**Street sweeping robot for public spaces**

**Who needs it**
- Town cleansing departments and public works yards, which buy by tender.
- They sweep plazas and pavements daily and lack staff for it. The robot sweeps set routes by itself; an operator can recall it from a distance.

**The work**
- Picks up sand, leaves, cans and bottles up to 80 mm across.
- Sweeps a strip at least 800 mm wide.
- Carries 50 kg of sweepings. One person empties it by hand, and no single lift exceeds 30 kg.
- Sweeps for 4.5 hours on a charge. Depots have 48 V chargers of 20 A.
- Travels at 4 km/h, climbs 10 % ramps when full, and crosses 20 mm upstands at dropped kerbs.

**Limits**
- Passes a 900 mm gate when not sweeping.
- At most 1,400 mm long and 1,500 mm high, so that it fits existing bays and people can see over it.
- Turns round within 2.4 m.
- At most 400 kg when full, for the tail lifts in use.

**Surroundings and safety**
- Works outdoors in rain and dust, among pedestrians. It isn't jet washed.
- Mustn't blow dust at passers-by.
- A touch anywhere across its front cuts all drives (ISO 13856). Emergency stop to ISO 13850.

**Upkeep**
- Wear parts are changed at the depot with hand tools. The main ones come in trade sizes, as spares are tendered separately.

**Making it**
- 300 a year.
- A mid-priced product: tenders weigh price against running cost.
- The maker builds municipal machines in small series. Large hardened tools can't be paid back at this volume; small ones can.

**Design reasoning**

**What the numbers ask for**

I allow 305 kg empty, so 355 kg full. On a 10 % ramp that needs 355 × 9.81 × 0.1 = 348 N, plus about 70 N of rolling drag. Over 4.5 hours a 48 V, 100 Ah battery (4.8 kWh) can give 1,070 W at most. I budget 950 W.

That rules out picking up by suction alone. Air fast enough to lift a bottle, say 30 m/s in a 150 mm duct, is 0.53 m³/s; at 5 kPa it takes 2.7 kW. So brooms lift the litter, and a 180 W fan only draws off the dust.

**Fitting it into 1,400 mm**

From the back come the litter containers over the rear axle, a roller broom, then the front wheel between two side brushes. These fill the low room. Putting the 250 mm long battery down there too would stretch the machine from 1,214 to 1,464 mm. So the battery stands above the steering, with its base 500 mm up. The price is a high centre of mass, which I put at 350 mm ahead of the rear axle and 450 mm up when empty.

Two steered front wheels at 40° would need a circle of about 3 m. One wheel at ±75° turns the machine in 2.1 m. A castor would also turn tightly, but with 50 mm of trail its tyre would strike the brush discs. The wheel therefore has no trail and is power-steered.

Three wheels tip earlier. Level with the centre of mass the support is 145 mm wide each side, so it tips at 9.81 × 145 / 450, about 3 m/s². The controller keeps to a third of that by limiting speed with steering angle: 0.8 m/s at 45°, 0.3 m/s at 75°.

**Driving and steering**

A bought transaxle with an 800 W motor and 43:1 gearing gives 46 N m at each 370 mm wheel. The ramp needs 418 × 0.185 / 2 = 39 N m. At 70 rpm the machine does 4.9 km/h. A jolt of 2,000 N on a wheel acts 40 mm outside the half shaft's shoulder and bends its keyed 25 mm end to less than 60 MPa.

The front wheel carries about 1,500 N. Turning it at a standstill takes some 0.8 × 1,500 × 0.02 = 24 N m; the servo, through 4:1 spur gears, gives 60. The spindle runs in two 30206 taper bearings. If the wheel is pushed against a kerb with the full 1,240 N peak, the 30 mm spindle sees 1,240 × 187 / 2,650 = 88 MPa. Turned aside, it takes the push near the road: up to 1,240 × 322 / 2,650 = 151 MPa, while S355 yields at about 345. Fatigue at the crown's weld is still to be worked out.

**Brooms that reach out, then tuck in**

The brushes must sweep 800 mm, yet pass a gate. Each 356 mm brush hangs on an arm that swings on a 16 mm kingpin. Both kingpins stand on one cross bar. As an actuator lets the bar tip by 13.5°, short gas struts, acting as tie rods, hold the arms' cranks back and so swing the brushes outward by up to 24°. A knock folds them in again by about 10°. No swing motors are needed. The actuator pushes through a slotted link, so it only lifts; the brushes rest on the road by weight. Each presses with roughly 25 N, which takes 0.5 × 25 × 0.17 = 2 N m of the motor's 6.

The roller is 250 by 432 mm and turns at 500 rpm, with tips at 6.5 m/s. It throws litter forward, up its front wall and over itself into a chute. That wall ends about 95 mm above the road, with a slit flap below, so bottles get in. Two rockers and a parallel stay keep the head level through its 115 mm lift. Springs bear about 2 × (20 + 0.45 × 170) = 193 N of its 270 N, so the bristles wear slowly. With both springs broken, lifting takes 270 × 200 / 130 = 415 N; the actuator has 1,000.

**Getting 50 kg out by hand**

One container of 50 kg breaks the lifting limit, so there are two. Each is a 4 mm polyethylene box of about 2 kg, made by rotational moulding, which needs only a cheap mould. They ride in a drawer on slides rated for 160 kg in vehicles. It runs out 380 mm through the rear door, and each box lifts straight up.

The fan pulls air through chute, boxes and a 300 × 400 mm pleated filter, which a vibrator shakes clean over the boxes. Slackening two knobs frees the filter through the same door.

**Frame, skin and the shop**

Square tube, mostly 40 × 4 below and 25 × 3 above, is sawn, drilled in jigs where needed and welded. Most else in steel is laser cut and, where needed, folded, so a change costs a new file and no tool. Plates are mostly 6 mm where pivots or threads sit, and 2 mm for most guards and chutes. Most steel is powder coated or zinc plated.

The large panels are vacuum formed in 3 mm ABS, on moulds that needn't be hardened. This asks for draft and generous corners, which the 3° lean and round shoulders give. Some smaller pieces are injection moulded, among them lenses, lamp troughs, sensor cups and the lidar's pedestal, which is about 300 mm long. Gears, hubs and bearing housings are turned.

**Wires and stopping**

An equipment floor, a deck and two bulkheads part the electrics from the brooms. Most cables cross them in grommets and are tied to the frame, with slack loops at moving motors. One CAN bus joins the drives and boards. A roof lidar, cameras and four ultrasonic sensors watch the surroundings.

The stop button, the rubber pad across the bumper, or a lost computer heartbeat drops one safety relay. It opens the main contactor and the lift actuators' supply, and the spring-applied brake falls in.

**Assembly and upkeep**

The welded chassis gets its axle, brush arms, steering and roller head first. Chute and upper frame follow, then drawer, floor, filter, electrics and battery. Then come the panels, and last the apron and the side brushes. The cowl is bonded to its blocks in place, which sets its gaps. The roller broom is split and comes off its shaft by six screws; a side brush comes off by one cross pin.

**Check against the brief**

- Gate: to be checked with the brush hoops on. Without them the machine is 804 mm wide with brooms up.
- Length, height: met, 1,214 of 1,400 and 1,310 of 1,500 mm.
- Turning in 2.4 m: met, 2.1 m with brooms up. At large angles the tyre pushes the tucked-in bristles aside and wears them. If tests show that they wear fast, the brushes must be let down, and so outward, in tight turns.
- 400 kg full: to be weighed. I estimate 355 kg, without the hoops, scanner, load cells and water.
- Strip of 800 mm: to be tested. With the arms right down the bristles should touch across about 880 mm, less if they bend less.
- Bottles of 80 mm: they fit under the front wall, but the way between it and the roller's core is only 84 mm. That leaves 4 mm for flattened bristles, so the wall must stand further off. Long bottles must turn end on to pass the boxes' 154 mm wide mouths, which may take guides in the chute. Pick-up of bottles, sand and leaves is to be tested.
- 50 kg of sweepings: missed with leaves and mixed litter. Only about 16 litres of each box lie below its mouth, so 50 kg takes 50 / 32 = 1.6 kg a litre, which only sand reaches; leaves fill a box long before 25 kg. To be tested with sand, as the load cells let in 50 kg only if both boxes fill evenly. The buyer must say whether emptying more often will do, as boxes longer by the 186 mm still free would hold only half as much again.
- 30 kg per lift: 27 kg if both boxes fill evenly. Missed with wet sand: 16 litres can weigh 30 kg without the box, so 32 kg with it. Load cells must stop the sweeping once either box holds 25 kg. The seals press on the boxes too, so whether the cells weigh truly is to be tested.
- 4.5 hours: 4.5 × 950 = 4,275 Wh of 4,800. To be tested, as the mean draw is an estimate. Below 89 % of its capacity an ageing battery falls short, so it must be replaced by then or start larger.
- Chargers: 20 A fills the battery in about 5 hours. Whether their voltage curve suits LiFePO4 is to be checked; if not, the robot needs a charger of its own.
- 4 km/h: met on straights, with 4.9; tight curves are slower.
- 10 % ramp: met, 39 of 46 N m. At 400 kg it takes (392 + 79) × 0.185 / 2 = 44 N m, and for a short climb each wheel can get 115.
- 20 mm upstand: to be tested. The front wheel needs about 925 N of the 1,240 N peak, and when empty a grip of 925 / 1,500 = 0.62. Wet paving may give less, so the machine must then take the edge with a run-up. With 45 kg of additions right over the front wheel, that wheel would need about 1,200 N. Brush tips hang 42 mm up.
- Rain and dust: to be tested. Seals shield the electrics, but the body isn't watertight.
- Dust at passers-by: missed at the side brushes, to be tested at the fan's outlet. The fan's air is filtered, but nothing draws off the dust that the side brushes raise. They need water sprays; room for the tank must still be found, and it shares the 45 kg left below the weight limit with the hoops, scanner and load cells.
- Set routes and recall: to be tested. The operator uses a tablet over 4G or Wi-Fi.
- Stop on touch: missed in places. The circuit cuts all drives, but the pad has two gaps for the sensors, and the side brushes stick out beside it. The sensors must move out of the pad, to a place from which they see past the hoops, and each side brush needs a hoop with a contact edge on the same relay, slim enough to keep some play in the gate, which leaves 48 mm a side. The pad is only 12 mm thick, while stopping from full speed takes over 0.2 m. It ends the pushing but can't soften a fast blow, so the sensors must slow the machine first. Those fitted aren't safety-rated, so an outdoor safety laser scanner must do it, and drop the relay if the machine stays too fast, at some cost.
- Emergency stop: the latching button acts on the same relay; conformity is to be tested.
- Wear parts: met for brooms, flaps and filter, which need only hand tools. To be checked: whether several makers offer the brooms in these sizes. Missed for tyres: they are pressed on, so the depot exchanges whole wheels. The buyer must say whether wheels will do as spares.
- Price: not costed. Price and running cost must be worked out before tendering.

**Not yet fit to meet pedestrians**

The model that follows still lacks all these changes. The unbroken pad, brush hoops, scanner, load cells, sprays and wider way past the roller hold up its release. So do the two questions to the buyer, as a no would change the boxes or the wheels.

design.py (build123d, millimetres) builds the pieces and their assembly, and ends with product, the parts list, where each made piece names the folder of its shop programs. Its other words: bodies: what moves as one, the first standing still; joins: how the copies of a body hold; joints: a tree, each at 0 in the pose drawn; stops: copies that meet at the end of a range; loops: pins that close a linkage; couples: gears, screws, belts and cables; rolls: how it runs on the floor; springs: their two ends; order: each copy with the way it comes from, and how far; show: about six seconds of the product at work; along: threaded on before the wire is fixed; bends: pressed aside as the other moves; carries: the load of its use; yearly: how many are made in a year; spec: the ratings, loads, sizes and flows of such a product; drives: what moves each axis; tools: tool points with their payload; harnesses: wires and cables with their ends, holds and runs, cut to length. Part 1 of 7:

FILE: design.py
"""Three-wheel autonomous street sweeper. X forward, Y left, Z up; the origin lies on the ground under the rear axle."""
import functools
import math

from build123d import *


def sin(degrees):
    return math.sin(math.radians(degrees))


def cos(degrees):
    return math.cos(math.radians(degrees))


def tan(degrees):
    return math.tan(math.radians(degrees))


def ring(radius, count, start=0):
    """Points evenly spaced on a circle."""
    return [(radius * cos(start + 360 * k / count), radius * sin(start + 360 * k / count)) for k in range(count)]


def corners(long, wide, at=(0, 0)):
    """The corners of a rectangle."""
    return [(at[0] + i * long / 2, at[1] + j * wide / 2) for i in SIDES for j in SIDES]


RIGHT, LEFT = SIDES = (-1, 1)
AHEAD, BEHIND, LEFTWARD, RIGHTWARD, UP, DOWN = (1, 0, 0), (-1, 0, 0), (0, 1, 0), (0, -1, 0), (0, 0, 1), (0, 0, -1)
CLEAR = {3: 3.4, 4: 4.5, 5: 5.5, 6: 6.6, 8: 9, 10: 11}  # ISO 273 clearance holes
CLINCH_HOLE, RIVET_NUT_HOLE = {5: 6.4, 6: 8.7}, {5: 7, 6: 9}  # by thread
PANEL_HOLE = 22.3  # IEC 60947-5-1
LEAD_IN = 0.5
FAR = 1500  # reach of a cut that goes through everything

# Belt line, where the white shell stands on the black body
BELT_Z = 433
BELT_HALF = 330
BELT_REAR, BELT_FRONT = -248, 950
BELT_BOW_R, BELT_CORNER_R, BELT_REAR_R = 1800, 90, 60

# Shell
WALL = 3
SEAM, LID_GAP, BOND = 0.6, 2.5, 0.2
SEAL_HALF, SEAL_BEAD, SEAL_SQUEEZE = 12, (5, 10), 0.6  # rain strips under the roof's seams and down the door's sides
COWL_SEAL_HALF, COWL_SEAL_BEAD = 9, (4.5, 8)  # the strips that stand up inside the cowl's lower edge
DRAFT, PIN_DRAFT = 1.5, 0.6
SHELL_Z = BELT_Z + 1
SHELL_HALF, SIDE_LEAN = 318, 3
SHELL_REAR, REAR_LEAN = -238, 3
FLARE_LIP, FLARE_HIGH, FLARE_IN, FLARE_R = 8, 45, 30, 12
BACK_SAG, BELT_BACK, BELT_BACK_R = 17, BELT_REAR - 4, 9000
ROOF_ROWS = [(-300, 1172, 1100, 70), (350, 1130, 480, 130), (1020, 1024, 316, 125)]  # x, crown height, crown radius, shoulder radius
FRONT_ROWS = [(420, 937), (800, 908), (1200, 836)]  # height, x on the middle line
BROW_R, TAIL_R = 72, 50
PANEL_Y = 230  # seams between the side shells and roof, nose and door
DOOR_TOP = 1015
COWL_ROOF = [(428, 1170), (496, 1000)]  # the cowl's edge from the side: straight over the roof ...
COWL_SWEEP = [(520, 910), (598, 826), (732, 741), (850, 703), (904, 691)]  # ... then sweeping down to the nose
NOSE_TOP = COWL_SWEEP[-1][1]
LAMP_Y, LAMP_HIGH, LAMP_REAR, LAMP_RAKE, LENS_GAP = 180, 85, 738, 7, 0.8
LAMP_FRAME = [(-123, -17, 6), (-20, -66, 60), (106, -64, 6), (106, 22, 6), (-21, 23, 40), (-123, 69, 6)]  # seen square to the corner
LAMP_CHAMBER = [(-106, -6, 7), (-15, -47, 60), (90, -50, 7), (90, 18, 7), (-22, 19, 44), (-106, 57, 7)]  # the same
LAMP_FLOOR, LAMP_FLOOR_R, LAMP_Z, LAMP_STRIP, LAMP_BLOCK = (884, 280), 45, 659, (70, 24, 4), (20, 18)  # the chamber's back, 20 behind the lens
VENT_X, VENT_Z, VENT_PITCH, VENT_COUNT, VENT_SLOT = 642, 591, 31, 5, (64, 15)
VENT_PAD, VENT_DEEP, VENT_WALL, MAT_T = (88, 164), 20, 2, 5
SIDE_EYE = (309, 956)
VISOR_EYES = (810, 984)
EYE_D = 16
WINDOW_Z, WINDOW = 530, (62, 20)
DEPTH_EYE_Z, DEPTH_EYES, DEPTH_EYE_D = 557, (-27, -9, 9, 27), 11

# Roof fittings
LIDAR_X, LIDAR_Z, LIDAR_D = -92, 1200, 92
LIDAR_BASE, LIDAR_WINDOW, LIDAR_CAP = 26, 68, 16
PEDESTAL_FOOT, PEDESTAL_TOP, PEDESTAL_TOP_R = 1120, 1222, 51
STOP_X, STOP_Z = -8, 1194
HUMP_X = 66
ANTENNA_X, ANTENNA_D, ANTENNA_RIM, ANTENNA_TOP = 262, 140, 1170, 1194

# Black lower body
SKIRT_T = 2
SKIRT_LOW, SKIRT_CREASE, SKIRT_TUCK = 138, 266, 20
SKIRT_TAIL_Z, SKIRT_TAIL_LOW, SKIRT_TAIL_SLANT = 280, 215, (18, 42)  # behind the wheel the lower edge slants up, between these angles round the corner
ARCH_R = 198
BUMPER_X, BUMPER_Z = 818, 313
PAD_T, PAD_END, PAD_SOCKET, PAD_SOCKET_D = 12, 876, (-75, 350), 14  # the band's black face is a contact pad, which thins out round the corners
SKIRT_NOSE = [(524, SKIRT_LOW - 4), (640, BUMPER_Z)]  # the edge that rises ahead of the low panel
APRON_LONG, APRON_GAP = 146, 1.5  # the wall between these two edges
APRON_LIP, APRON_LUG, APRON_LUG_AT, APRON_SCREWS = 14, (26, 48), 120, [(4, -13), (4, 13)]
SONAR_Z, SONAR_ANGLE, SONAR_SPAN, SONAR_HIGH = 376, 46, 40, 46

# Wheels
REAR_D, REAR_WIDE, REAR_Y = 370, 84, 290
RIM_D, RIM_WALL, RIM_WIDE = 245, 5, 72
COVER_D, COVER_SCREW_R = 236, 88
FRONT_D, FRONT_WIDE, FRONT_RIM_D = 270, 76, 170
TYRE_STRETCH = 1.04  # of a pressed-on tyre
WHEELBASE = 700
AXLE_Z, FRONT_Z = REAR_D / 2, FRONT_D / 2

# Side brushes, raised
BRUSH_X, BRUSH_Y = 760, 224
BRUSH_D, BRUSH_DISC_D = 356, 200
BRUSH_TIP_Z, BRUSH_TOP_Z, BRUSH_DISC_T = 42, 222, 18
CRADLE_Z, CRADLE_T, CRADLE_HIGH = 248, 3, 84
CRADLE_SLOTS = (-44, -26)
SHIM_T = 0.5  # each side of the arm, picked to suit the two folded widths
BRUSH_WEAR = 20  # the cradle is let down so far in its slots as the bristles wear, and the disc still clears the steered tyre

# Chassis
RAIL, RAIL_WALL, RAIL_Y, RAIL_ENDS = 40, 4, 295, (-215, 855)
DECK_Z, DECK_T = BELT_Z - SKIRT_T, 6
DECK_UNDER, DECK_HALF, RAIL_UNDER = DECK_Z - DECK_T, RAIL_Y - RAIL / 2, DECK_Z - RAIL
CROSS_X = (560, 835)
PLATE = 6  # hangers, links, cheeks and lugs
TUBE, TUBE_WALL = 25, 3
SKIRT_SCREWS, SKIRT_TABS = (-45, 110, 250, 390, 780), [(-95, 5), (55, 430), (745, 812)]
AXLE_PLATE_Y, AXLE_PLATE_LONG = 231, 410
AXLE_PAD_Y, AXLE_PAD_Z, AXLE_BOLT_PITCH = 180, 215, 70
TIE_X, TIE_Z = (AXLE_PLATE_LONG - TUBE) / 2, 260
BOSS_D, POST_D = 20, 16
SPACERS, SPACER_TAP = {3: (5.5, 6), 5: (8, 8), 6: (10, 10)}, 15  # by thread: width across flats, length of the stud
FIT = 0.04  # off a shaft that slips into its bore
GRIP, BUSH_GRIP = 0.01, 0.04  # interference of a ball bearing's turning inner ring (ISO 286 k5), and of a polymer bush
RIM_GRIP = 0.025  # of the turning outer rings in the aluminium front rim (P7)
CONE_GRIP, CUP_GRIP = 0.02, 0.04  # of the taper bearings (m5, P6), whose play the locknut sets

# Rear hubs, as distances from the middle plane
HALF_SHAFT_D, HUB_Y, HUB_LONG, HUB_FACE, HUB_PILOT_D = 25, 250, 46, 36, 60
WHEEL_BOLTS = ring(50, 4, 45)
COVER_SCREWS = ring(COVER_SCREW_R, 3, 180)
COVER_POST, COVER_T, COVER_DOME = 35, 2, 4
KEYS = {25: (8, 7, 4, 3.3), 20: (6, 6, 3.5, 2.8), 14: (5, 5, 3, 2.3)}  # DIN 6885 by shaft: width, height, depth in shaft, depth in hub
HUB_KEY, SHORT_KEY = 36, 16

# Steering
STEER_RANGE = 75
FORK_HALF, CROWN_Z, CROWN_T, CROWN_LONG = 46, 282, 10, 70
BALL_BEARING = (20, 47, 14)  # 6204
TAPER_BEARING = (30, 62, 17.25)  # 30206
FRONT_RIM_WIDE, FRONT_BEARING_Y = 70, 10
AXLE_SPACER = (26.9, 3.2)  # EN 10220 tube: diameter, wall
HOUSING_Z, HOUSING_PILOT_D, TAPER_Z = 313, 76, (322, 430 - TAPER_BEARING[2])
HOUSING_BOLTS = ring(56, 4, 45)
MODULE, GEAR_TEETH, PINION_TEETH, BACKLASH = 2.5, 72, 18, 0.15
GEAR_Z, GEAR_WIDE, GEAR_BORE, MOTOR_SHAFT_D = 453, 20, 25, 14
GEAR_HUB_D, GEAR_HUB = 38, GEAR_Z - TAPER_Z[1] - TAPER_BEARING[2]
GEAR_KEY_Z = GEAR_Z + (GEAR_WIDE - GEAR_HUB) / 2
GEAR_HOLES, STOP_R = ring(52, 6, 30), 72
SERVO_X, SERVO_Z, SERVO_BRACKET_T = WHEELBASE + MODULE * (GEAR_TEETH + PINION_TEETH) / 2, 485, 4
GEAR_GUARD_R, GEAR_GUARD_HIGH, GUARD_GAP, GEAR_GUARD_FEET = 98, 49, 7, [(0, side * 111) for side in SIDES]
SERVO_BOLTS, SERVO_FEET = ring(26, 4, 45), corners(16, 152, (-14, 0))

# Side brush lift and swing
LIFT_X, LIFT_Z, LIFT_BAR, LIFT_LEVER, LIFT_LEVER_Y = 600, 295, 25, 70, -109
BRUSH_WORK, BRUSH_TILT = 8, 13.5  # at the first, new bristles meet the road; the rest lets the brush's weight bend them by up to 21, and takes up wear
KINGPIN_Y, KINGPIN_D, KINGPIN_LONG, KINGPIN_PLAY, SLEEVE_D = 204, 16, 80, 0.5, 28
ARM_Z, ARM_T, ARM_WIDE, ARM_DEEP, ARM_BOLT_Z = 381, 4, 90, 70, 291
CRANK, TIE_ROD_X, BALL_HIGH, BALL_THREAD = 58, 720, 13, 8
STRUT_D, STRUT_ROD_D, STRUT_STROKE = 15, 6, 10  # the tie rods are gas struts; right in, they leave a working brush's disc 10 clear of the steered tyre, 4 when it is let down
ARM_STOP, ARM_STOP_GAP = (66, 28), 1  # it keeps a raised brush off the tyre
BRUSH_ACTUATOR_X, BRUSH_FLOAT = 826, 17
FLOAT_WIDE, FLOAT_HEAD, ROD_STUD, ROD_BARE = 24, 28, 10, 26  # the slotted links on the actuators' rods
BRUSH_MOTOR_BOLTS, BRUSH_BOLTS, BRUSH_PIN_Z, BRUSH_SHAFT_D = ring(30, 4, 45), ring(45, 3), 236, 16

# Roller head, raised; sizes from the roller's axis
ROLLER_X, ROLLER_Z = 360, 240
ROLLER_D, ROLLER_LONG, ROLLER_CORE_D, ROLLER_SHAFT_D, ROLLER_SCREWS = 250, 432, 90, 26, (-150, 0, 150)
HEAD_HALF, HEAD_LONG, HEAD_LOW, HEAD_TOP, SHEET = 221, 280, -75, 325, 2
HEAD_OUT = HEAD_HALF + PLATE
HEAD_KNEE, HEAD_NECK_X, HEAD_BACK_TOP = 20, 46, 215
THROW_ANGLE = 60  # of the front wall between knee and neck, which aims the litter at the hoppers' mouths
HEAD_NECK = (HEAD_NECK_X, HEAD_KNEE + ((HEAD_LONG - SHEET) / 2 - HEAD_NECK_X) * tan(THROW_ANGLE))
ROLLER_MOTOR = (100, 184)
ROLLER_MOTOR_BOLTS, BEARING_BOLTS = ring(32, 4, 15), ring(35, 3, 30)
BEARING_SPIGOT_D, BEARING_BOSS_HIGH, BEARING_FLOAT = 55, 18, 2.5
ROLLER_BEARING_Y = {RIGHT: HEAD_OUT - 1 + BEARING_FLOAT, LEFT: HEAD_OUT - 1}  # the left bearing locates the roller; the right one floats both ways, and takes up the welded width
CIRCLIP_T, CIRCLIP_GROOVE = 1.75, (49.5, 1.85)  # DIN 472, for a bore of 47
CIRCLIP_Y = ROLLER_BEARING_Y[LEFT] + BALL_BEARING[2] + 0.1
BELT_Y, BELT_WIDE, PULLEY_TEETH, BELT_PITCH = 256, 15, (24, 48), 5
PULLEY_END = BELT_Y + 11
GUARD_ENDS, GUARD_HALF, GUARD_HIGH, GUARD_SCREWS = (-50, 240), 47, 40, [(122, 0), (142, 0)]
GUARD_STUD = 5  # the guard posts' studs end inside the head's side
LITTER_EDGE, HEAD_RAMP = -25, 35  # the front wall ends 95 above the road, so that cans and bottles pass under it
FLAP_LOW, FLAP_LAP, FLAP_T, FLAP_SCREW_UP, SIDE_STRIP = -117, 25, 3, 13, HEAD_LONG - 2 * HEAD_RAMP
LINK, LINK_ANGLE, LINK_WIDE, ROCKER_PIN, STAY_PIN, ROCKER_PUSH = 200, 20, 28, 62, 120, 130
ROLLER_DROP = 115  # a new roller then meets the road; the links go 22 further, for the bristles' bend, hollows and wear
ROLLER_FLOAT = 89  # with the actuator right out, a hump may lift the head as high as it is carried
SPRING_X, SPRING_Z, SPRING_D, SPRING_WIRE = 300, (300, 615), 24, 2.5  # at work the two balance springs bear 200 N of the head's 270
PIVOT_X = ROLLER_X + LINK * cos(LINK_ANGLE)
ROCKER_Z, STAY_Z = (ROLLER_Z + pin - LINK * sin(LINK_ANGLE) for pin in (ROCKER_PIN, STAY_PIN))
PIVOT_D, PIVOT_THREAD, BUSH_D, BUSH_LONG, BUSH_FLANGE = 10, 13, 12, 10, 1  # ISO 7379 screws in ISO 3547 bushes
SIDE_PLAY, PIVOT_LONG = 1, 12  # each side of a sawn or welded width; the shoulders of the screws leave room for it
SHAFT_HALF = HEAD_OUT + SIDE_PLAY + BUSH_FLANGE + PLATE
HANGER_Y = SHAFT_HALF + SIDE_PLAY + BUSH_FLANGE
EYE_WIDE, ROLLER_ACTUATOR_Z = PIVOT_LONG - 2 * SIDE_PLAY, 622  # eyes and float links run free on the same shoulders, on the thickest plate too
PUSH_X, PUSH_Z = PIVOT_X - ROCKER_PUSH * cos(LINK_ANGLE), ROCKER_Z + ROCKER_PUSH * sin(LINK_ANGLE)

# Upper frame
POST_X, POST_Y, FOOT_PITCH = (-140, 575), 262.5, 42
POSTS = {RIGHT: (POST_X[0], 470), LEFT: POST_X}  # the right front post stands behind the battery, which slides out on that side
FRAME_HALF = POST_Y - TUBE / 2
MID_Z, TOP_Z = 662, 925
FLOOR_T, FLOOR_ENDS, FLOOR_SCREWS = 3, (-125, 502), (-100, 200, 445)
FLOOR_Z = MID_Z + FLOOR_T
BAY_GAP, BAY_SEAL = 28, (30, 20)  # floor, bulkheads and deck shut the electrics off from brooms and wheels; foam strips fill the gap to the panels
BULKHEAD_NOTCH = 20  # across the doorway, so that the hoppers lift straight out of the open drawer
BULKHEAD_X, BULKHEAD_Z = (POSTS[RIGHT][1] + (TUBE + SHEET) / 2, CROSS_X[0] - (RAIL + SHEET + 1) / 2), (488, 410)  # the front one steps forward under the battery tray
BULKHEAD_CABLES, BULKHEAD_CABLE_Z = {"right": 55, "left": 10, "servo": 150}, 464
CARRIER_X, CARRIER_Z, CARRIER_LONG, CARRIER_SCREWS = (-80, 280), 1060, 120, corners(80, 2 * POST_Y)
BLOCK_D, BLOCK_Y, BLOCK_X, TAPPING_PILOT = 25, 110, (20, -40), 3.3
ROOF_BLOCKS = [[(x + shift, side * BLOCK_Y, CARRIER_Z) for side in SIDES] for x, shift in zip(CARRIER_X, BLOCK_X)]
LIDAR_POSTS = ring(35, 3, 60)
HINGE_Y, HINGE_T, HINGE_AXIS, HINGE_RANGE, COWL_HINGE_X = 120, 3, 7, 110, CARRIER_X[1] + CARRIER_LONG / 2 + 8
NECK, NECK_T, NECK_SCREWS = [(8, 0), (42, 0), (64, -88), (120, -88), (146, 0), (228, 0)], 4, (170, 215)
COWL_BLOCKS = [[(COWL_HINGE_X + x, side * HINGE_Y, CARRIER_Z) for side in SIDES] for x in NECK_SCREWS]
HINGE_FIXED, HINGE_MOVING = ([(k * 20, side * 15) for side in SIDES] for k in SIDES)
DOOR_RIB, DOOR_RIB_ENDS, HINGE_FLANGE_INSET = (45, 12), (6, 340), WALL + 0.1
COWL_RANGE, GAS_SPRING_Y, GAS_SPRING_Z, GAS_BOSS_X, GAS_BOSS, GAS_BOSS_LONG = 55, HINGE_Y + 26, 790, 100, 16, 24
GAS_LUG_SHANK = 16  # narrower than its eye, so that the gas spring's cylinder passes it
SILL_X, EAVES_X, NOSE_BRACKET_ANGLE, BRACKET_WIDE, BRACKET_HIGH = (30, 720), (40, 440), 4.5, 40, 70
MAST_STEPS = [(892, 580), (868, 700), (868, 850), (839, 900), (839, 1010)]  # front face of the camera mast
MAST_T, MAST_WIDE, MAST_FEET = 3, 70, [(912, side * 20) for side in SIDES]
SHELF_HALF, SHELF_SCREWS, SHELF_BOLT_Z = 200, (-150, 150), 945
SHELF_Z = TOP_Z + SHEET
PANEL_X, PANEL_Z, PANEL_SCREWS = POST_X[0] - TUBE / 2, 836, corners(2 * POST_Y, 70)
MAGNET_HIGH = 6
COWL_CATCH, DOOR_CATCH = (MAST_STEPS[1][0] + MAGNET_HIGH, 0, 725), (PANEL_X - SHEET - MAGNET_HIGH, -165, PANEL_Z)
COWL_LOCK, COWL_LOCK_ANGLE, DOOR_LOCK = (640, 840), 232, (190, 700)  # the cowl's lies in its left flank
LOCK_HOLE, LOCK_LONG, LOCK_SQUARE, CAM_T, CAM_R, HOOK_R, KEEPER = 22.5, 20, 7, 3, 45, 30, (72, 35, 25)

# Dust path
HOPPER, HOPPER_WALL, HOPPER_R = (400, 200, 370), 4, 12  # two of 27 litres, each for 25 kg, stand in a drawer and are lifted out of it
HOPPER_X, HOPPER_YS, HOPPER_Z = -3, (-103, 103), 278
GRIP_POCKET, GRIP_DEEP, GRIP_ZS = (130, 40), 24, (72, 300)
HOPPER_GASKET_T, HOPPER_GASKET_FITTED = 20, 14  # soft EPDM foam, 5 kPa as fitted; it still seals on a moulding that is 1 % off its size
SEAL_PLATE_T, SEAL_PLATE_LIP = 1, (16, 8)
SLIDE, SLIDE_WEB, SLIDE_Z, SLIDE_TRAVEL = (400, 76, 19), 1.5, 316, 380
SLIDE_STOP, SLIDE_OVERRUN = 3, 2  # the slides stop so far beyond where the latch holds the drawer
SLIDE_SCREWS, DRAWER_SCREWS = ([(x, 0) for x in xs] for xs in ((-175, -60, 60, 175), (-150, 0, 150)))
DRAWER_HALF, DRAWER_ENDS, DRAWER_Z = AXLE_PLATE_Y - SLIDE[2], (-AXLE_PLATE_LONG / 2, 203), HOPPER_Z - SHEET
DRAWER_WALLS = (95, 65, 30)  # rear, sides, front
MOUTH, MOUTH_Z = (154, 124), 560
GASKET_T, GASKET_FITTED, GASKET_WIDE = 10, 7, 18
CHUTE_GAP = 7  # to the head's sides; at back and front the gap goes from 7 to 19 as the links swing
CHUTE_HALF, CHUTE_BACK, CHUTE_FRONT, CHUTE_LOW = HEAD_HALF - CHUTE_GAP, ROLLER_X - HEAD_LONG / 2 + SHEET + CHUTE_GAP, 386, 372
CHUTE_LIP_Z = 280
END_LIP, SIDE_LIP, LIP_ANGLE, LIP_PRESS = (20, 35, 3), (10, 14, 1.5), 45, 0.3  # foot, lip and thickness of the rubber profiles; free, they stand 27 and 11 off the chute
NECK_SEAL_Z, NECK_SEAL_GAP, BACK_SEAL_Z = 437, 25, 330
CHUTE_MOUTH = HOPPER_X + HOPPER[0] / 2 + HOPPER_GASKET_FITTED
CHUTE_STEP, CHUTE_BROW = (450, 478), (295, 520)
CHUTE_SCREWS = corners(36, 156, (250, 0))
FILTER_X, FILTER, FILTER_OPEN = 40, (300, 400, 50), (260, 360)
HOPPER_OPEN = (FILTER_OPEN[0], MOUTH[0])
FILTER_TOP, SHAKER_FRAME_T = FLOOR_Z + FILTER[2], 3
HOOD_Z, HOOD_HIGH, HOOD_FLANGE, HOOD_FLANGE_T = FILTER_TOP + SHAKER_FRAME_T + GASKET_FITTED, 63, (304, 464), 3.1
HOOD_POSTS, FAN_BOLTS, FAN_INLET = [(x, side * 215) for x in (-110, 135) for side in SIDES], ring(75, 4, 45), 110
FILTER_PINS, FILTER_PIN = [(x, side * y) for x, y in ((-140, 204.5), (100, 204.5), (154, 120)) for side in SIDES], (7.1, 16)  # they guide the filter in, and stop it
FRAME_REST, HOOD_SPRING, HOOD_WASHER_T = (16, 2), (17, 1.4), 3  # tube: diameter, wall; spring: diameter, wire
FAN_Y, FAN_Z, FAN_MOUTH = 63, HOOD_Z + HOOD_HIGH + WALL, 150  # its outlet lies on the middle line, and blows through a duct and the door's slots
EXHAUST, EXHAUST_OPEN, EXHAUST_SLOT, EXHAUST_PITCH = (120, 80), (108, 68), (106, 10), 14.5
SHAKER_Y, SHAKER_GROMMET = -110, (66, -130)
HANDLE_Z, HANDLE_PITCH = HOPPER_Z + GRIP_ZS[0], 120
LATCH_Y, LATCH_T, LATCH_NOSE, LATCH_LEVER, LATCH_DRAW = 130, 4, 52, 75, 8

# Battery and electrics
BATTERY, BATTERY_X, BATTERY_Z = (250, 480, 230), 645, 500
BATTERY_FEET, BATTERY_FOOT_T = corners(270, 260), 12
TRAY_T, TRAY_LONG, TRAY_HALF, TRAY_FEET = 3, 314, 196, corners(130, 440, (42, 0))
UNITS = {  # body, and place on the equipment floor or the shelf
    "Main fuse": ((34, 84, 40), (470, 176)), "Isolator": ((56, 84, 40), (470, 50)), "Contactor": ((50, 76, 40), (470, -76)),
    "Safety relay": ((60, 46, 60), (470, -190)), "Converter": ((74, 96, 34), (255, 0)),
    "Traction controller": ((90, 104, 44), (255, -160)), "Roller controller": ((90, 104, 44), (255, 160)),
    "Computer": ((130, 140, 52), (694, -105)), "Shaker": ((36, 56, 36), (FILTER_X, SHAKER_Y))}
EAR, WIDE_EAR, EAR_T = 8, 14, 5
POWER_BOARD, POWER_BOARD_AT, CONTROL_BOARD, CONTROL_BOARD_AT = (230, 90), (365, -40), (170, 120), (705, 95)
BOARD_T, BOARD_R, BOARD_EDGE, STANDOFF = 1.6, 3, 6, 12
BOARD_STUDS = {"J1": (-64, -26), "J2": (26, -26)}
FUSE_X, FUSE_Y = (-92, -52, -34, -16, 16, 92), -3
VOLTS, LOGIC_VOLTS = 48, 24
CAN = ["CAN_H", "CAN_L"]
POWER_SOCKETS = {  # nets from pin 1 onward
    "J3": ["GND", "+48V_TRACTION"], "J4": ["+48V_RIGHT", "GND", *CAN], "J5": ["+48V_LEFT", "GND", *CAN], "J6": ["+48V_STEERING", "GND", *CAN], "J7": ["+48V_FAN", "GND", *CAN],
    "J8": ["GND", "+48V_ROLLER"], **{ref: [None, "GND", *CAN] for ref in ("J9", "J10", "J11", "J12")}}
CONTROL_SOCKETS = {
    "J1": ["VIN", "GND"], "J2": ["+24V", "GND", *CAN], "J3": ["BRUSH_A", "+3V3", "BRUSH_POT", "BRUSH_B", "GND", None], "J4": ["ROLLER_A", "+3V3", "ROLLER_POT", "ROLLER_B", "GND", None],
    "J5": ["+24V_AUX", "LAMPS"], "J6": ["+24V_AUX", "LAMPS"], "J7": ["+24V_SAFE", "SHAKER"], "J8": ["+24V_AUX", "GND", *CAN], "J9": ["+24V_AUX", "GND", *CAN],
    "J10": ["+24V_AUX", "RUN", "+24V_RELAY", "+24V_SAFE"], "J11": [None, "GND", *CAN], "J13": ["+24V_AUX", "GND", *CAN], "J14": ["+24V_AUX", "GND", *CAN]}
CAMERA, CAMERA_SCREWS, DEPTH_CAMERA_SCREWS = (28, 28, 20), [(-9, 0), (9, 0)], [(-24, 0), (24, 0)]
DEPTH_CAMERA_Z = (WINDOW_Z + DEPTH_EYE_Z) / 2
SONAR_SEAT, SONAR_CUP, SONAR_EYES, SONAR_SCREWS = 66, (54, SONAR_HIGH - 4), [(-13, 0), (13, 0)], [(-34, 0), (34, 0)]
REAR_SONAR_Y, REAR_SONAR_Z, REAR_SONAR_SEAT, SONAR_BORE = 249, 340, (84, 30, 12), 17
CHARGE_Y, CHARGE_D, CHARGE_SCREWS, KEY_Y, RESET_Y = 190, 32, [(-26, 0), (26, 0)], 135, -210
GROMMET_HOLE, GROMMET_BORE = 28, 22
DECK_GROMMETS = [(597, -45), (597, 45), (885, -75), (885, 75)]
FLOOR_GROMMETS = [(212, -233), (385, -180), (415, 150), (365, 180)]
SHELF_GROMMETS = [(813, -135), (812, 95)]
CARRIER_GROMMETS = [(LIDAR_X, 0), (ANTENNA_X, 0)]  # of the same kind as the shelf's

# Sockets of the bought units, in their own coordinates: kind, place and the way out
MOUTHS = {"XT30": (10.2, 5.2), "XT60": (16, 8), "MR60": (19, 8), "Micro-Fit 2x1": (4, 7), "Micro-Fit 2x2": (7, 7), "Micro-Fit 2x3": (10, 7), "Micro-Fit 2x4": (13, 7),
          "Mini-Fit 2x1": (5.4, 9.6), "Mini-Fit 2x2": (9.6, 9.6), "pluggable 3.81 2": (8.4, 11), "pluggable 3.81 4": (16, 11), "Superseal 2": (14, 13),
          "USB-A": (12, 4.5), "USB-C": (8.4, 2.6), "RJ45": (12, 8), "M12 power 4": 12, "M12 5": 12, "M12 8": 12, "M8 4": 8, "SMA": 6.4, "lead": 10}
COLLAR = 3
SOCKETS = {
    "Battery": {"outlet": ("XT30", (-90, 74, 236), UP), "CAN": ("M8 4", (-90, 50, 236), UP), "charge": ("XT60", (-90, 20, 236), UP), "enable": ("Superseal 2", (-90, -12, 236), UP)},
    "Isolator": {"pole": ("XT30", (-21, 30, 40), UP)},
    "Contactor": {"coil": ("Micro-Fit 2x2", (14, -38, 28), RIGHTWARD)},
    "Safety relay": {"button": ("pluggable 3.81 4", (-19, 0, 60), UP), "control": ("pluggable 3.81 4", (0, 0, 60), UP), "coil": ("pluggable 3.81 4", (19, 8, 60), UP),
                     "pad": ("pluggable 3.81 4", (19, -12, 60), UP), "reset": ("pluggable 3.81 2", (-30, -10, 44), BEHIND)},
    "Contact pad": {"contacts": ("M8 4", (BELT_FRONT - 10, *PAD_SOCKET), BEHIND)},
    "Converter": {"in": ("XT30", (0, 25, 34), UP), "out": ("Mini-Fit 2x1", (0, -5, 34), UP)},
    "Traction controller": {"supply": ("XT60", (0, 20, 44), UP), "CAN": ("Micro-Fit 2x2", (0, 42, 44), UP), "motor": ("MR60", (-28, -12, 44), UP), "encoder": ("Micro-Fit 2x4", (22, -14, 44), UP)},
    "Roller controller": {"supply": ("XT60", (0, -20, 44), UP), "CAN": ("Micro-Fit 2x2", (0, -42, 44), UP), "motor": ("MR60", (10, 8, 44), UP), "encoder": ("Micro-Fit 2x3", (10, 34, 44), UP)},
    "Computer": {"supply": ("Mini-Fit 2x2", (30, 55, 52), UP), "upper": ("USB-A", (65, 25, 42), AHEAD), "lower": ("USB-A", (65, -18, 44), AHEAD), "depth": ("USB-A", (65, -42, 44), AHEAD),
                 "left": ("USB-A", (-65, 55, 36), BEHIND), "lidar": ("RJ45", (-65, 25, 36), BEHIND), "antenna": ("SMA", (-65, 2, 36), BEHIND), "right": ("USB-A", (-65, -45, 36), BEHIND),
                 "radio": ("SMA", (-65, -18, 36), BEHIND), "service": ("RJ45", (30, -30, 52), UP)},
    "Shaker": {"lead": ("lead", (18, -18, 18), AHEAD)},
    "Transaxle": {"motor": ("MR60", (-45, -116, 56), AHEAD), "encoder": ("M12 8", (-45, -86, 56), AHEAD)},
    "Steering servo": {"supply": ("M12 power 4", (0, 46, 192), LEFTWARD)},
    "Brush motor": {"supply": ("lead", (-9, 0, 139), BEHIND)},
    "Roller motor": {"motor": ("M12 power 4", (-14, 0, 232), UP), "encoder": ("M12 5", (14, 0, 232), UP)},
    "Actuator": {"supply": ("M12 5", (34, -18.5, 0), RIGHTWARD)},
    "Fan housing": {"supply": ("M12 power 4", (48, 0, 106), AHEAD)},
    "Lidar base": {"data": ("M12 8", (0, 0, 0), DOWN)},
    "Satellite antenna": {"data": ("SMA", (0, 7, -18), DOWN), "radio": ("SMA", (0, -7, -18), DOWN)},
    "Front camera": {"data": ("USB-C", (-14, 0, 12), BEHIND)},
    "Side camera": {"data": ("USB-C", (0, 0, -26), DOWN)},
    "Depth camera": {"data": ("USB-C", (-45, 0, 15), BEHIND)},
    "Ultrasonic sensor": {"supply": ("M8 4", (0, -3, -18), DOWN)},
    "Lamp": {"supply": ("Superseal 2", (0, 0, -12), DOWN)},
    "Emergency stop button": {"contacts": ("Micro-Fit 2x2", (0, 0, -44), DOWN)},
    "Key switch": {"contacts": ("Micro-Fit 2x1", (0, 0, -36), DOWN)},
    "Reset button": {"contacts": ("Micro-Fit 2x1", (0, 0, -36), DOWN)},
    "Charge socket": {"back": ("XT60", (0, 0, -30), DOWN)}}
MOUNT, MOUNT_HIGH = 19, 6
BUSBAR_PITCH, BUSBAR_T, LUG_T = 70, 3, 1.5
ISOLATOR_NECK, STUD_GUARD_WIDE, STUD_GUARD_Z = 45, 34, 25


# ---------------------------------------------------------------- Planes and features

def level(z=0):
    """A plane seen from above: x, y."""
    return Plane.XY.offset(z)


def flank(y=0):
    """A plane seen from the right: x, z. Its normal is -Y."""
    return Plane.XZ.offset(-y)


def across(x=0):
    """A plane seen from ahead: y, z."""
    return Plane.YZ.offset(x)


def boss(plane, d, high, points=((0, 0),), mode=Mode.ADD, draft=0):
    """Feature: round bosses that rise from a plane."""
    with BuildSketch(plane) as circles:
        with Locations(*points):
            Circle(d / 2)
    extrude(circles.sketch, amount=high, dir=plane.z_dir, taper=draft, mode=mode)


def holes(plane, d, points=((0, 0),), deep=None):
    """Feature: holes sunk into a plane, or right through."""
    boss(plane if deep else plane.offset(FAR), d, -(deep or 2 * FAR), points, Mode.SUBTRACT)


def pad(plane, size, high, points=((0, 0),), r=0, mode=Mode.ADD, draft=0):
    """Feature: rectangular pads that rise from a plane."""
    with BuildSketch(plane) as outlines:
        with Locations(*points):
            RectangleRounded(*size, r) if r else Rectangle(*size)
    extrude(outlines.sketch, amount=high, dir=plane.z_dir, taper=draft, mode=mode)


def windows(plane, size, points=((0, 0),), r=0, deep=None):
    """Feature: rectangular openings sunk into a plane, or right through."""
    pad(plane if deep else plane.offset(FAR), size, -(deep or 2 * FAR), points, r, Mode.SUBTRACT)


def block(xs, ys, zs, mode=Mode.ADD):
    """Feature: a box between two values on each axis."""
    with Locations((sum(xs) / 2, sum(ys) / 2, sum(zs) / 2)):
        Box(abs(xs[1] - xs[0]), abs(ys[1] - ys[0]), abs(zs[1] - zs[0]), mode=mode)


def outline(plane, points):
    """A polygon; a third number on a point rounds that corner."""
    with BuildSketch(plane) as shape:
        with BuildLine():
            Polyline(*[p[:2] for p in points], close=True)
        make_face()
        for u, v, r in (p for p in points if len(p) == 3):
            fillet(shape.vertices().sort_by_distance((u, v, 0))[0], r)
    return shape.sketch


def prism(plane, points, high, mode=Mode.ADD):
    """Feature: a polygon extruded from a plane."""
    extrude(outline(plane, points), amount=high, dir=plane.z_dir, mode=mode)


def turned(points, x=0, mode=Mode.ADD):
    """Feature: a profile of (radius, z) revolved about an upright axis."""
    revolve(outline(Plane.XZ.shift_origin((x, 0, 0)), points), Axis((x, 0, 0), (0, 0, 1)), mode=mode)


def folded(plane, points, t, long):
    """Feature: sheet folded along a middle line, with an inner radius of one thickness, or one and a half from 5 mm up, centred on the plane."""
    with BuildSketch(plane) as section:
        with BuildLine():
            FilletPolyline(*points, radius=1.5 * t if t < 5 else 2 * t)
        trace(line_width=t)
    extrude(section.sketch, amount=long / 2, both=True)


def socket_plane(point, way):
    return Plane(point, LEFTWARD if way[1] == 0 else AHEAD, way)


def sockets(unit):
    """Feature: the sockets of a bought unit."""
    for kind, *place in SOCKETS.get(unit, {}).values():
        plane, size = socket_plane(*place), MOUTHS[kind]
        if isinstance(size, tuple):
            pad(plane, [side + 3 for side in size], COLLAR, r=1)
            windows(plane.offset(COLLAR), size, deep=COLLAR)
        else:
            boss(plane, size, COLLAR)


def handed(part):
    """The left piece to a right one."""
    with BuildPart() as left:
        add(mirror(part, Plane.XZ, mode=Mode.PRIVATE))
    return left.part


# ---------------------------------------------------------------- Skin

BELT_CORNER_Y = BELT_HALF - BELT_CORNER_R
BELT_BOW_ANGLE = math.degrees(math.asin(BELT_CORNER_Y / (BELT_BOW_R - BELT_CORNER_R)))
BELT_CORNER_X = BELT_FRONT - BELT_BOW_R + (BELT_BOW_R - BELT_CORNER_R) * cos(BELT_BOW_ANGLE)


def belt_outline(z, inset=0):
    """The plan of the body at the belt line."""
    with BuildSketch(level(z)) as plan:
        Rectangle(2 * FAR, 2 * (BELT_HALF - inset))
        with Locations((BELT_BACK + BELT_BACK_R, 0)):
            Circle(BELT_BACK_R - inset, mode=Mode.INTERSECT)
        with Locations(Pos(BELT_FRONT - BELT_BOW_R, 0) * Rot(0, 0, 180)):
            Circle(BELT_BOW_R - inset, mode=Mode.INTERSECT)
        fillet(plan.vertices().sort_by(Axis.X)[-2:], BELT_CORNER_R - inset)
        fillet(plan.vertices().sort_by(Axis.X)[:2], BELT_REAR_R - inset)
    return plan.sketch


def side_y(z, inset=0):
    return SHELL_HALF - (z - SHELL_Z) * tan(SIDE_LEAN) - inset / cos(SIDE_LEAN)


def rear_x(z, inset=0):
    return SHELL_REAR + (z - SHELL_Z) * tan(REAR_LEAN) + inset / cos(REAR_LEAN)


def front_x(z):
    """The middle line of the front: a parabola through its three rows."""
    return sum(x * math.prod((z - other) / (own - other) for other, _ in FRONT_ROWS if other != own) for own, x in FRONT_ROWS)


def roof_section(x, top, crown_r, shoulder_r, inset):
    """Across the shell: leaning sides, round shoulders and a crowned roof."""
    centre_z = top - crown_r
    blend = SIDE_LEAN + math.degrees(math.acos((side_y(centre_z) * cos(SIDE_LEAN) - shoulder_r) / (crown_r - shoulder_r)))
    y, z = (crown_r - shoulder_r) * cos(blend), centre_z + (crown_r - shoulder_r) * sin(blend)
    left = [(y + (shoulder_r - inset) * cos(a), z + (shoulder_r - inset) * sin(a)) for a in (SIDE_LEAN, (SIDE_LEAN + blend) / 2, blend)]
    right = [(-u, v) for u, v in left]
    with BuildSketch(across(x)) as section:
        with BuildLine():
            Polyline(left[0], (side_y(SHELL_Z, inset), SHELL_Z), (-side_y(SHELL_Z, inset), SHELL_Z), right[0])
            ThreePointArc(*right)
            ThreePointArc(right[-1], (0, top - inset), left[-1])
            ThreePointArc(*left)
        make_face()
    return section.sketch


def plan_section(z, front, inset):
    """Level through the shell: a bowed front, and a flat back whose ends curve away to give the side shells draft."""
    half, radius, rear = BELT_HALF + 30, BELT_BOW_R - inset, rear_x(z, inset)
    side_x = front - inset - radius + math.sqrt(radius ** 2 - half ** 2)
    with BuildSketch(level(z)) as section:
        with BuildLine():
            ThreePointArc((side_x, -half), (front - inset, 0), (side_x, half))
            Bezier(*[(rear + BACK_SAG * (-1) ** k, half * (k / 3 - 1)) for k in range(7)])
            for side in SIDES:
                Line((rear + BACK_SAG, side * half), (side_x, side * half))
        make_face()
    return section.sketch


@functools.cache
def skin(inset=0):
    """The whole upper body as one solid, or what lies so far inside it. All panels are cut from it."""
    kink = SHELL_Z + FLARE_LIP - inset * math.tan(math.atan2(FLARE_IN, FLARE_HIGH) / 2)
    with BuildPart() as body:
        loft([roof_section(*row, inset) for row in ROOF_ROWS])
        loft([plan_section(*row, inset) for row in FRONT_ROWS], mode=Mode.INTERSECT)
        for end, radius in ((-1, BROW_R), (0, TAIL_R)):
            fillet(body.faces().sort_by(Axis.X)[end].edges().sort_by(Axis.Z)[1:], radius - inset)
        with BuildPart() as flare:
            loft([belt_outline(kink, inset), belt_outline(kink + FLARE_HIGH, inset + FLARE_IN)], ruled=True)
            extrude(belt_outline(kink, inset), amount=-3 * FLARE_LIP, dir=UP)
            fillet(flare.edges().filter_by_position(Axis.Z, kink - 0.1, kink + 0.1), FLARE_R - inset)
    return body.part


@functools.cache
def layer(outer=0, inner=WALL):
    """The skin between two depths."""
    with BuildPart() as hollow:
        add(skin(outer))
        block((-FAR, FAR), (-FAR, FAR), (0, SHELL_Z), Mode.SUBTRACT)
        add(skin(inner), mode=Mode.SUBTRACT)
    return hollow.part


def on_skin(point, way, inset=WALL):
    """Where a ray from inside meets the skin, and the outward normal there."""
    hits = skin(inset).find_intersection_points(Axis(point, way))
    return max(hits, key=lambda hit: hit[0].dot(Vector(way)))


def on_side(side, x, z, inset=WALL + BOND):
    """A plane on the inside of a side shell, its normal pointing inward."""
    return Plane((x, side * side_y(z, inset), z), (side, 0, 0), (0, -side * cos(SIDE_LEAN), -sin(SIDE_LEAN)))


def on_rear(y, z, inset=0):
    """A plane on the back of the shell: its x runs down, its normal points outward."""
    return Plane((rear_x(z, inset), y, z), (-sin(REAR_LEAN), 0, -cos(REAR_LEAN)), (-cos(REAR_LEAN), 0, sin(REAR_LEAN)))


def cowl_edge(forward=0, up=0):
    """The cowl's edge seen from the side, shifted so far."""
    top, shoulder, *sweep = [(x + forward, z + up) for x, z in COWL_ROOF + COWL_SWEEP]
    with BuildLine() as edge:
        roof = Line(top, shoulder)
        Spline(shoulder, *sweep, tangents=(roof % 1, (1, 0)))
    return edge.wire()


def cowl_zone(forward=0, up=0, mode=Mode.SUBTRACT):
    """Feature: all that lies ahead of and above the cowl's edge."""
    edge = cowl_edge(forward, up)
    with BuildSketch(flank()) as zone:
        with BuildLine():
            add(edge)
            Polyline(edge @ 1, (FAR, (edge @ 1).Y), (FAR, (edge @ 0).Y), edge @ 0)
        make_face()
    extrude(zone.sketch, amount=BELT_HALF + 20, both=True, mode=mode)


def lamp_rear_x(z):
    return LAMP_REAR - (z - NOSE_TOP) * tan(LAMP_RAKE)


@functools.cache
def lamp_zone(grow=0):
    """The room of the right corner lamp, open toward the cowl."""
    with BuildPart() as zone:
        cowl_zone(0, -LAMP_HIGH - grow, Mode.ADD)
        rear = [(lamp_rear_x(z) - grow, z) for z in (NOSE_TOP - 1.5 * LAMP_HIGH, NOSE_TOP + 1.5 * LAMP_HIGH)]
        prism(flank(-LAMP_Y + grow), [*rear, (1000, rear[1][1]), (1000, rear[0][1])], 160, Mode.INTERSECT)
    return zone.part


def lamp_seat(side):
    """On the back of the lamp's chamber, square to the corner."""
    x, y = (size - LAMP_FLOOR_R * (1 - cos(45)) for size in LAMP_FLOOR)
    return Plane((x, side * y, LAMP_Z), (-side, 1, 0), (1, side, 0))


def sonar_seat(side):
    return Plane((BELT_CORNER_X, side * BELT_CORNER_Y, SONAR_Z), (-side * sin(SONAR_ANGLE), cos(SONAR_ANGLE), 0), (cos(SONAR_ANGLE), side * sin(SONAR_ANGLE), 0)).offset(SONAR_SEAT)


@functools.cache
def lock_places():
    """The locks of cowl and door: z points inward, and x along the cam."""
    point, normal = on_skin((0, *DOOR_LOCK), BEHIND, 0)
    return [on_side(LEFT, *COWL_LOCK, 0).location * Rot(0, 0, COWL_LOCK_ANGLE), Plane(point, normal.cross(Vector(UP)), -normal).location]


DOOR_HINGES = [on_rear(side * HINGE_Y, DOOR_TOP - LID_GAP / 2) for side in SIDES]
COWL_HINGES = [Plane((COWL_HINGE_X, side * HINGE_Y, CARRIER_Z), AHEAD, UP) for side in SIDES]
VENT_SLOTS = [(0, (k - (VENT_COUNT - 1) / 2) * VENT_PITCH) for k in range(VENT_COUNT)]
EXHAUST_SLOTS = [(0, PANEL_Z + k * EXHAUST_PITCH) for k in range(-2, 3)]
ROOF_HOLES = [(LIDAR_X, 104), (STOP_X, 44), (ANTENNA_X, 30)]  # x, diameter


@functools.cache
def make_right_shell():
    with BuildPart() as shell:
        add(layer())
        block((-FAR, FAR), (-PANEL_Y, -FAR), (0, FAR), Mode.INTERSECT)
        cowl_zone()
        add(lamp_zone(), mode=Mode.SUBTRACT)
        windows(flank(), VENT_SLOT, [(VENT_X, VENT_Z + z) for _, z in VENT_SLOTS], r=4)
        holes(flank(), EYE_D, [SIDE_EYE])
    return shell.part


def make_left_shell():
    return handed(make_right_shell())


def roof_seam():
    """The cowl's edge over the roof, seen from above."""
    (x1, z1), (x0, z0) = COWL_ROOF
    with BuildLine() as seam:
        Spline(*[tuple(on_skin((x0, k * (PANEL_Y + 5) / 5, z0), (x1 - x0, 0, z1 - z0), 0)[0])[:2] for k in range(-5, 6)])
    return seam.wire()


def make_roof():
    seam = roof_seam()
    with BuildPart() as roof:
        with BuildSketch(level(DOOR_TOP)):
            with BuildLine():
                add(seam)
                Polyline(seam @ 1, (-FAR, (seam @ 1).Y), (-FAR, (seam @ 0).Y), seam @ 0)
            make_face()
            Rectangle(FAR, 2 * (PANEL_Y - SEAM), mode=Mode.INTERSECT)
        extrude(amount=FAR - DOOR_TOP, dir=UP)
        add(layer(), mode=Mode.INTERSECT)
        for x, d in ROOF_HOLES:
            holes(level(), d, [(x, 0)])
        holes(level(), CLEAR[4], [(HUMP_X, 0)])
        for seat in DOOR_HINGES:
            holes(seat.offset(1), CLEAR[5], HINGE_FIXED, 10)
    return roof.part


def behind_seam(start, end, ys):
    """Feature: the room between two distances ahead of the cowl's edge over the roof."""
    (x1, z1), (x0, z0) = COWL_ROOF
    low = SHELL_Z + 1 if start < -SEAL_HALF else z0
    x0 += (x1 - x0) * (low - z0) / (z1 - z0)
    prism(flank(max(ys)), [(x0 + start, low), (x0 + end, low), (x1 + end, z1), (x1 + start, z1)], max(ys) - min(ys))


def along_cowl(start, end, ys):
    """Feature: the room between two shifts of the cowl's edge, from the shoulder down."""
    cowl_zone(start, start, Mode.ADD)
    cowl_zone(end, end)
    block((0, BELT_FRONT), ys, (0, COWL_ROOF[1][1]), Mode.INTERSECT)


def seal_strip(base, bead, room=behind_seam):
    """A rubber strip as it lies inside the skin: its base is stuck under one panel, and the next panel squeezes its bead"""
    with BuildPart() as strip:
        for bands, depths in ((base, (WALL + BOND, 2 * WALL)), (bead, (WALL - SEAL_SQUEEZE, WALL + 1))):
            with BuildPart():
                for band in bands:
                    room(*band)
                add(layer(*depths), mode=Mode.INTERSECT)
    return strip.part


def make_roof_seal():
    ys = (SEAL_HALF - PANEL_Y, PANEL_Y - SEAL_HALF)
    return seal_strip([(-SEAL_HALF, SEAL_HALF, ys)], [(*SEAL_BEAD, ys)])


@functools.cache
def make_right_shell_seal():
    along, bead, down = [k * SEAL_HALF - PANEL_Y for k in SIDES], [y - PANEL_Y for y in SEAL_BEAD], (-BELT_HALF, SEAL_BEAD[1] - PANEL_Y)
    return seal_strip([(-FAR, SEAL_HALF, along), (-SEAL_HALF, SEAL_HALF, down)], [(-FAR, SEAL_BEAD[1], bead), (*SEAL_BEAD, down)])


def make_left_shell_seal():
    return handed(make_right_shell_seal())


def cowl_seal(ys):
    return seal_strip([(-COWL_SEAL_HALF, COWL_SEAL_HALF, ys)], [(*COWL_SEAL_BEAD, ys)], along_cowl)


@functools.cache
def make_right_cowl_seal():
    return cowl_seal((-BELT_HALF, -LAMP_Y - BOND))


def make_left_cowl_seal():
    return handed(make_right_cowl_seal())


def make_nose_seal():
    return cowl_seal((-LAMP_Y, LAMP_Y))


def bay_seal(line, ys, wide=BAY_SEAL[0]):
    """A foam strip stuck inside a panel, along a line seen from the side"""
    rear, half = (face(DECK_Z, WALL + BOND + wide) for face in (rear_x, side_y))
    with BuildPart() as strip:
        with BuildSketch(flank(max(ys))):
            with BuildLine():
                FilletPolyline(*line, radius=0.6 * BAY_SEAL[1]) if len(line) > 2 else Line(*line)
            trace(line_width=BAY_SEAL[1])
        extrude(amount=max(ys) - min(ys), dir=RIGHTWARD)
        extrude(outline(level(DECK_Z), [(FAR, -half), (FAR, half), (rear, half, BAY_SEAL[0]), (rear, -half, BAY_SEAL[0])]), amount=FILTER_TOP - DECK_Z, dir=UP, taper=SIDE_LEAN, mode=Mode.SUBTRACT)
        add(skin(WALL + BOND), mode=Mode.INTERSECT)
        windows(level(), (TUBE, TUBE), [(POST_X[0], -POST_Y - TUBE / 2)])  # for the rear sensor's cable
    return strip.part


BAY_SEAL_Z = FLOOR_Z - BAY_SEAL[1] / 2 + SHEET


@functools.cache
def make_right_bay_seal():
    return bay_seal([(BELT_BACK, BAY_SEAL_Z), (BULKHEAD_X[0], BAY_SEAL_Z), *((x, BULKHEAD_Z[0]) for x in BULKHEAD_X), (BULKHEAD_X[1], SHELL_Z)], (-BELT_HALF, SEAL_HALF - PANEL_Y))


def make_left_bay_seal():
    return handed(make_right_bay_seal())


def make_door_bay_seal():
    """It reaches over the hoppers into the rear bulkhead's notch."""
    return bay_seal([(BELT_BACK, MID_Z), (0, MID_Z)], [side * (PANEL_Y - SEAL_HALF - 1) for side in SIDES], BAY_SEAL[0] + BULKHEAD_NOTCH)


def make_door_seal():
    """Stuck on the roof's lower edge; the door's upper edge squeezes it"""
    with BuildPart() as strip:
        add(layer(BOND, WALL + 2))
        block((-FAR, 0), (LID_GAP - PANEL_Y, PANEL_Y - LID_GAP), (DOOR_TOP - LID_GAP - SEAL_SQUEEZE, DOOR_TOP), Mode.INTERSECT)
    return strip.part

def make_nose():
    with BuildPart() as nose:
        add(layer())
        block((WHEELBASE, FAR), (SEAM - PANEL_Y, PANEL_Y - SEAM), (0, NOSE_TOP), Mode.INTERSECT)
        windows(across(), (200, 2 * LAMP_HIGH), [(side * (LAMP_Y + 100), NOSE_TOP) for side in SIDES])
        windows(across(), WINDOW, [(0, WINDOW_Z)], r=4)
        holes(across(), DEPTH_EYE_D, [(y, DEPTH_EYE_Z) for y in DEPTH_EYES])
    return nose.part


def make_cowl():
    with BuildPart() as cowl:
        add(layer())
        cowl_zone(LID_GAP, LID_GAP, Mode.INTERSECT)
        holes(across(FAR), EYE_D, [(0, z) for z in VISOR_EYES], deep=FAR - WHEELBASE)
        holes(Plane(lock_places()[0]).offset(2 * WALL), LOCK_HOLE, deep=4 * WALL)
    return cowl.part


@functools.cache
def make_right_lens():
    with BuildPart() as lens:
        add(layer())
        add(lamp_zone(-LENS_GAP), mode=Mode.INTERSECT)
        cowl_zone()
    return lens.part


def make_left_lens():
    return handed(make_right_lens())


def lamp_chamber(grow=0):
    """The room behind the right lens, or that room with its walls."""
    seat, (x, y) = lamp_seat(RIGHT), (size - grow for size in LAMP_FLOOR)
    with BuildPart() as room:
        with BuildSketch(seat.offset(30)):
            add(outline(Plane.XY, LAMP_CHAMBER))
            if grow:
                offset(amount=grow)
        extrude(amount=-150, dir=seat.z_dir, taper=DRAFT)
        prism(level(), [(0, -y), (x, -y, LAMP_FLOOR_R - grow), (x, 0), (0, 0)], FAR, Mode.SUBTRACT)
    return room.part


@functools.cache
def make_right_lamp_housing():
    """A white trough that runs round the corner behind the opal lens, with a flange that is bonded to lens and shell. The LED strip lies on its back"""
    seat = lamp_seat(RIGHT)
    with BuildPart() as housing:
        add(lamp_chamber(WALL - BOND))
        add(skin(WALL + 1), mode=Mode.INTERSECT)
        with BuildPart():
            extrude(outline(seat.offset(-100), LAMP_FRAME), amount=150, dir=seat.z_dir, taper=PIN_DRAFT)
            add(layer(WALL + BOND, 2 * WALL), mode=Mode.INTERSECT)
        add(lamp_chamber(), mode=Mode.SUBTRACT)
        pad(seat.offset(-2 * WALL), [size + 0.5 for size in LAMP_BLOCK], 3 * WALL, r=2, mode=Mode.SUBTRACT, draft=-DRAFT)
    return housing.part


def make_left_lamp_housing():
    return handed(make_right_lamp_housing())


def make_door():
    with BuildPart() as door:
        add(layer())
        block((-FAR, 0), (LID_GAP - PANEL_Y, PANEL_Y - LID_GAP), (0, DOOR_TOP - LID_GAP), Mode.INTERSECT)
        for seat in DOOR_HINGES:
            holes(seat.offset(1), CLEAR[5], HINGE_MOVING, 10)
        windows(across(), EXHAUST_SLOT, EXHAUST_SLOTS, r=4)
        holes(Plane(lock_places()[1]).offset(2 * WALL), LOCK_HOLE, deep=4 * WALL)
    return door.part


def make_vent_duct():
    """A collar behind each slot."""
    with BuildPart() as duct:
        pad(level(), VENT_PAD, VENT_WALL, r=6, draft=DRAFT)
        pad(level(), [size + 2 * VENT_WALL for size in VENT_SLOT], VENT_DEEP, VENT_SLOTS, 4 + VENT_WALL, draft=DRAFT)
        pad(level(), VENT_SLOT, VENT_DEEP, VENT_SLOTS, 4, Mode.SUBTRACT, DRAFT)
    return duct.part


def make_vent_mat():
    with BuildPart() as mat:
        pad(level(), VENT_PAD, MAT_T, r=6)
    return mat.part


def make_nose_window():
    with BuildPart() as pane:
        pad(level(), [size - BOND for size in WINDOW], WALL, r=4)
    return pane.part


def make_visor_window():
    with BuildPart() as pane:
        boss(level(), EYE_D - BOND, WALL)
    return pane.part


def standoff(foot, way):
    """A round block from a point to the inside of the skin: its place, its length and the slope of its end."""
    point, normal = on_skin(foot, way)
    way = Vector(way)
    return Plane(foot, way * normal.dot(way) - normal, way).location, round((point - Vector(foot)).length - 0.15, 1), round(normal.get_angle(way), 1)


def panel_block(foot, way):
    """A block that is bonded inside a panel, with a pilot hole in its foot"""
    _, long, slope = standoff(foot, way)
    with BuildPart() as bar:
        boss(level(), BLOCK_D, long + BLOCK_D)
        split(bisect_by=Plane((0, 0, long), z_dir=(-sin(slope), 0, cos(slope))), keep=Keep.BOTTOM)
        turned([(0, 0), (TAPPING_PILOT / 2, 0), (TAPPING_PILOT / 2, 15), (0, 16)], mode=Mode.SUBTRACT)
    return bar.part


def make_rear_roof_block():
    return panel_block(ROOF_BLOCKS[0][0], UP)


def make_front_roof_block():
    return panel_block(ROOF_BLOCKS[1][0], UP)


def make_cowl_catch_block():
    return panel_block(COWL_CATCH, AHEAD)


def make_door_catch_block():
    return panel_block(DOOR_CATCH, BEHIND)


def make_rear_cowl_block():
    return panel_block(COWL_BLOCKS[0][0], UP)


def make_front_cowl_block():
    return panel_block(COWL_BLOCKS[1][0], UP)
